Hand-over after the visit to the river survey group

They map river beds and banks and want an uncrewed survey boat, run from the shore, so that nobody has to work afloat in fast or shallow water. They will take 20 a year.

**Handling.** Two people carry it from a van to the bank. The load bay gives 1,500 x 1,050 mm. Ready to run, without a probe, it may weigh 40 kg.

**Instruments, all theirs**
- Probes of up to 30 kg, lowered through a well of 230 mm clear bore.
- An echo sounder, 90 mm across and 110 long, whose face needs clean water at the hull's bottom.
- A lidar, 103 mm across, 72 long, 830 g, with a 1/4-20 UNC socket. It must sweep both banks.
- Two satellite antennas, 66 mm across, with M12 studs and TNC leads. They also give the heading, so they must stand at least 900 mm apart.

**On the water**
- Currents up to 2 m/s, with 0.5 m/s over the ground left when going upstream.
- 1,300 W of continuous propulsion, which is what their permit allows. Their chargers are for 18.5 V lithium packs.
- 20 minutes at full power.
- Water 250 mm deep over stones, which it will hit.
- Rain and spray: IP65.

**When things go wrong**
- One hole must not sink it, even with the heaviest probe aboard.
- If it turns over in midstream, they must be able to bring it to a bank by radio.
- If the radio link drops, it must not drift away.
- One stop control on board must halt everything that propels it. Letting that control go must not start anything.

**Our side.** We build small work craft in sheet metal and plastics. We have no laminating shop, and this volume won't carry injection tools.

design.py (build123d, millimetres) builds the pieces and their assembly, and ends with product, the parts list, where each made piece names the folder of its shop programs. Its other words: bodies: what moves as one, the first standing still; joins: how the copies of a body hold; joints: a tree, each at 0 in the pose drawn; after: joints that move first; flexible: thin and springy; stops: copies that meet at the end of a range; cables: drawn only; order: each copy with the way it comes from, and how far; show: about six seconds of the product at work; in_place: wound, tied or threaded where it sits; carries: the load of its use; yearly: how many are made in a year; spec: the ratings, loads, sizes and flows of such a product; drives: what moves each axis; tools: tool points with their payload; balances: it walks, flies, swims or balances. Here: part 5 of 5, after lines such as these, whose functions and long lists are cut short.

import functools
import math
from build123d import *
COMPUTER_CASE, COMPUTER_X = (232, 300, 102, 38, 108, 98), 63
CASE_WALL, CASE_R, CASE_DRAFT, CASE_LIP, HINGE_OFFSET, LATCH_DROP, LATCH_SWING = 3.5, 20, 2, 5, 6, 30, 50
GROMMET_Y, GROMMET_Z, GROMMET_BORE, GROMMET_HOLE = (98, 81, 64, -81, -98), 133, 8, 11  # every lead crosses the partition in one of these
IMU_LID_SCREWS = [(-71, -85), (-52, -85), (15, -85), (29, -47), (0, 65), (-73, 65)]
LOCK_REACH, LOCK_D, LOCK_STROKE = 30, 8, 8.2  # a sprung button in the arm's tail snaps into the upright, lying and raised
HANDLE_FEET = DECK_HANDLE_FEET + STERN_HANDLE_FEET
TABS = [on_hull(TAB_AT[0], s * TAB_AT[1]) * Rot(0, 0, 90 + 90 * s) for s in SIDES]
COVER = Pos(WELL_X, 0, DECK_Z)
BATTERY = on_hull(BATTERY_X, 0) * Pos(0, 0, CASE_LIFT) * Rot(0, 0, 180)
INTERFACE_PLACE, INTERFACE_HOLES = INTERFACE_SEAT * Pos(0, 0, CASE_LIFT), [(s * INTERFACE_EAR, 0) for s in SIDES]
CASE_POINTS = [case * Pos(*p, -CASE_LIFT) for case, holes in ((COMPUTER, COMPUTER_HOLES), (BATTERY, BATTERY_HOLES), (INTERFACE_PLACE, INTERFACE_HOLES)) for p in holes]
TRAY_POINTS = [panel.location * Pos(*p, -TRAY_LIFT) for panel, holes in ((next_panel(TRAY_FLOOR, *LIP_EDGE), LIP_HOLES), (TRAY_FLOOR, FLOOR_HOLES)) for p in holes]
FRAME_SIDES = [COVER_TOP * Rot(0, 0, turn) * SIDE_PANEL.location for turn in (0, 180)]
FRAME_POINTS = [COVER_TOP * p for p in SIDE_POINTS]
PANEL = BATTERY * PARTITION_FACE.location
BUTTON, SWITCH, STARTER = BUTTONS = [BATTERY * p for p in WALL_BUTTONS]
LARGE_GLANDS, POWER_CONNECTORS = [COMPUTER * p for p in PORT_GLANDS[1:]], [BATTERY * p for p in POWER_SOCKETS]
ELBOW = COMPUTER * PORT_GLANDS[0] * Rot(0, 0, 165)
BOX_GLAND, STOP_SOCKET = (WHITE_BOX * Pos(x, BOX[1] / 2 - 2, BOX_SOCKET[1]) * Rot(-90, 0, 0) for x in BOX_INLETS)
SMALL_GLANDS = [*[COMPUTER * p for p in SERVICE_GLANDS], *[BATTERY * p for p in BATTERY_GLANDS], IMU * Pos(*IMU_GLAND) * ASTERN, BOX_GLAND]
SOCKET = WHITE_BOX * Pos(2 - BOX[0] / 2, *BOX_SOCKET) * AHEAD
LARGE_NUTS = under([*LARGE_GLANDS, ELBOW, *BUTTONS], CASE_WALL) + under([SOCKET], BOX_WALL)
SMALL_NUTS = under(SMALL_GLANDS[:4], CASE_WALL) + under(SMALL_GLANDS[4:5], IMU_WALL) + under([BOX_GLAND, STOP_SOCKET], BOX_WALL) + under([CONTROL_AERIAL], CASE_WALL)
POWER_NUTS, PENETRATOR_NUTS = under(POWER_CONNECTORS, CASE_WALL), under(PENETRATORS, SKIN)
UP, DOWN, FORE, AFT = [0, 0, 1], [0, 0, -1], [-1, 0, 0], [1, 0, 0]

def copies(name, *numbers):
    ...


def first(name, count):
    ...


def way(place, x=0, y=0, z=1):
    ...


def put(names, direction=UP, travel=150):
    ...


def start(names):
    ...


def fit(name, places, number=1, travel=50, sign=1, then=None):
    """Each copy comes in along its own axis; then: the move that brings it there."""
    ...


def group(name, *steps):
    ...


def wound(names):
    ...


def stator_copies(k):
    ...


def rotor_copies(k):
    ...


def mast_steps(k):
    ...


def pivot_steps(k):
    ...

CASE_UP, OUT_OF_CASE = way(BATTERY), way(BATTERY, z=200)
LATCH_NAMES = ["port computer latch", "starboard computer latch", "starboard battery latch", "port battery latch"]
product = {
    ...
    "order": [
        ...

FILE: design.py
        *fit("Handle washer", HANDLE_FEET, travel=80), *fit("Handle screw", HANDLE_FEET, travel=80),
        *fit("Tab washer", TABS), *fit("Strap tab", TABS), *fit("Tab screw", TABS), {"put": first("Lashing strap", 2), "in_place": "threaded"}, *put("Black pad-1, Orange pad-1"),
        *fit("Rubber washer", CASE_POINTS[8:], 9), *put(["Interface box-1", "Interface board-1", "Interface lid seal-1", "Interface lid-1", *first("Interface lid screw", 4)], way(INTERFACE_PLACE)),
        *fit("Interface screw", CASE_POINTS[8:]),
        *put("Transom bracket-1", AFT, 50), *put("Bracket screw-1, Star knob-1", AFT, 50),
        *group("cover", start("Well cover-1"), put(first("Cover nut", 4) + first("Frame stud", 4) + first("Foot stud", 4), DOWN, 40), put(first("Post stud", 4), UP, 20),
               put(first("Fairing post", 4), DOWN, 20), put("Well fairing-1", DOWN, 20), put(first("Fairing screw", 4), DOWN, 20)),
        *put("@cover"), *put(first("Cover screw", 4)),
        *group("probe", start("Echo sounder-1"), put("Probe adapter-1", UP, 50), put(copies("Spring washer", 5, 6, 7, 8), UP, 60), put(first("Sounder screw", 4), UP, 60)),
        *put("@probe", UP, 220), *put(first("Spring washer", 4)), *put(first("Adapter screw", 4)),
        *put("Aft mast foot-1, Bow mast foot-1"), *put(first("Mast cheek", 4)), *put(first("Foot nut", 4) + first("Foot screw", 4)), *mast_steps(1), *mast_steps(2),
        *group("frame", start("Lidar frame-1"), fit("Frame nut", FRAME_POINTS, sign=-1, travel=55, then=[0, 0, -150]), fit("Frame side", FRAME_SIDES), fit("Frame screw with thread lock", FRAME_POINTS),
               put("Ball head-1, Head ball-1"), put("Head screw-1", DOWN, 240), put("Lidar base-1, Lidar rotor-1, Lidar lens-1, Lidar lens-2, Lidar window-1, Lidar cap-1", FORE, 60)),
        {"put": ["@frame"], "path": [[0, 0, 100], [0, -400, 0]]}, *fit("Thumb washer", 4 * [COVER], travel=14, then=[0, 0, 20]), *fit("Thumb nut", 4 * [COVER], travel=14, then=[0, 0, 20]),
        *put(first("Rubber washer", 4)), *put(copies("Rubber washer", 5, 6, 7, 8), CASE_UP),
        *group("partition", start("Partition-1"), fit("Panel standoff", 8 * [PANEL], sign=-1), put(first("Grommet", len(GROMMET_Y)), way(PANEL), 20),
               put("Power board-1, Contactor-1, Fuse block-1", way(PANEL), 80), put(first("Panel screw", 8), way(PANEL), 80),
               put("Autopilot-1, Radio receiver-1", way(PANEL), 80), put("Pack pad-1", way(PANEL, z=-1), 20)),
        *group("inertial box", start("Inertial box-1"), fit("Small gland", SMALL_GLANDS[4:5], 5), fit("Small lock nut", SMALL_NUTS[4:5], 5, 10, then=OUT_OF_CASE), put("Inertial sensor-1", CASE_UP, 50),
               put(first("Sensor screw", 2), CASE_UP, 50), put("Inertial lid-1", CASE_UP, 20), put(first("Lid screw", len(IMU_LID_SCREWS)), CASE_UP, 30)),
        *group("battery case", start("Battery case-1"), fit("Power connector", POWER_CONNECTORS), fit("Small gland", SMALL_GLANDS[2:4], 3),
               fit("Power lock nut", POWER_NUTS, 1, 30, then=OUT_OF_CASE), fit("Small lock nut", SMALL_NUTS[2:4], 3, 30, then=OUT_OF_CASE),
               [{"put": ["@partition"], "path": [way(BATTERY, 25, 0, 0), OUT_OF_CASE]}]),
        *put("@battery case", CASE_UP, 400), *put(first("Pack washer", 2), CASE_UP, 200), *put("Pack tray-1", CASE_UP, 200), *put(copies("Case screw", 5, 6, 7, 8), CASE_UP, 200),
        *fit("Stop button", [BUTTON]), *fit("Main switch", [SWITCH]), *fit("Start button", [STARTER]), *fit("Large lock nut", LARGE_NUTS[4:7], 5, 20, then=OUT_OF_CASE),
        *put("Pack mat-1", CASE_UP, 200), *put("Battery pack-1", CASE_UP, 200), *put("Battery pack-2", CASE_UP, 200), *wound("Pack strap-1, Pack strap-2"),
        *group("battery lid", start("Battery lid-1, Battery lid seal-1, Battery lid screw-1"), *[put(f"Sealing face-{k}, Sealing washer-{k}", way(BATTERY, z=-1), 80) for k in (1, 2, 3, 4)],
               put(first("Box bolt", 4), way(BATTERY, z=-1), 80), put("@inertial box", CASE_UP, 50), put(first("Box washer", 4), CASE_UP, 50), put(first("Box nut", 4), CASE_UP, 50),
               put("Control aerial-1", CASE_UP, 30), fit("Small lock nut", SMALL_NUTS[7:], 8)),
        *put("@battery lid", CASE_UP, 100), *put("Battery latch-1, Battery latch-2, Battery case handle-1", way(BATTERY, 1, 0, 0), 30),
        *group("computer case", start("Computer case-1, Computer lid-1, Computer lid seal-1, Lid foam-1, Computer case handle-1, Computer latch-1, Computer latch-2"),
               fit("Large gland", LARGE_GLANDS), fit("Elbow connector", [ELBOW]), fit("Small gland", SMALL_GLANDS[:2]),
               fit("Large lock nut", LARGE_NUTS[:4], 1, 30, then=[0, 0, 400]), fit("Small lock nut", SMALL_NUTS[:2], 1, 30, then=[0, 0, 400])),
        {"put": ["@computer case"], "path": [[0, 0, 30], [0, -700, 0]]}, *put(first("Case washer", 4), UP, 400), *put(first("Case screw", 4), UP, 400),
        {"put": ["Case liner-1"], "path": [[0, 0, 110], [0, -500, 0]]}, *put("Serial hub-1, Serial plug-1, Serial plug-2", UP, 400), *put("Satellite receiver-1", UP, 400),
        {"put": ["Laptop-1", "Laptop screen-1"], "path": [[0, 0, 100], [0, -500, 0]]},
        *group("rescue arm", start("Rescue fin-1"), put(first("Fin standoff", 2), UP, 40), put("Fin strap-1", UP, 30), put(stator_copies(3) + rotor_copies(3), DOWN, 60), put(first("Strap screw", 2), UP, 30),
               put("Fin block-1", DOWN, 60), put("Perforated tube-3", DOWN, 60), put("Arm magnet-1", [0, -1, 0], 30), put("Clamp plate-1", DOWN, 60), put(first("Fin screw", 2), DOWN, 80)),
        *group("tray", start("Rescue tray-1"), put(copies("Stop sleeve", 3, 4), AFT, 160), put("Arm cheek-1", AFT, 160), put(copies("Stop bolt", 3, 4), AFT, 160), put(copies("Stop nut", 3, 4), FORE, 14),
               put("@rescue arm"), pivot_steps(3), put("Lock sleeve-1, Lock button-1", AFT, 60), wound("Cable tie-1")),
        *fit("Tray washer", TRAY_POINTS), {"put": ["@tray"], "path": [[0, 0, 30], [300, 0, 0]]}, *fit("Tray screw", TRAY_POINTS, travel=120),
        *group("rescue box", start("Rescue box-1"), fit("Small gland", SMALL_GLANDS[5:], 6), fit("Stop connector", [STOP_SOCKET]), fit("Small lock nut", SMALL_NUTS[5:7], 6, 12, then=[0, 0, 150])),
        *put("@rescue box"), *fit("Rescue connector", [SOCKET]), *fit("Large lock nut", LARGE_NUTS[7:], 8, 12, then=[0, 0, 150]), *put("Arm switch-1, Rescue battery-1, Rescue controller-1, Rescue relay-1, Radio receiver-2"),
        *put("Rescue box lid-1"), *put("Rescue box latch-1", [0, -1, 0], 30), *wound("Box strap-1"), *put("Strap buckle-1"),
    ],
    "show": [
        {"move": {"lidar head": 90, "aft mast": 90, "arm lock": LOCK_STROKE}, "seconds": 0.8},
        {"move": {"computer lid": COMPUTER_CASE[5], "rescue arm": 90}, "seconds": 1.1},
        {"move": {"lidar head": 0, "aft mast": 0, "arm lock": 0, LATCH_NAMES[0]: LATCH_SWING, LATCH_NAMES[1]: LATCH_SWING, "rescue propeller": 1080}, "seconds": 1},
        {"move": {"port propeller": 2160, "starboard propeller": 2160, "lidar rotor": 2160}, "seconds": 1.8, "steady": True},
        {"move": {"port propeller": 3960, "starboard propeller": 1440, "lidar rotor": 3960}, "seconds": 1.5, "steady": True},
    ],
    "spec": {"grams": 30000, "size": [1335, 940, None], "volts": 18.5, "watts": 1300, "ip": 65, "use": "boat, outdoor, wet", "rpm": 3600},
}
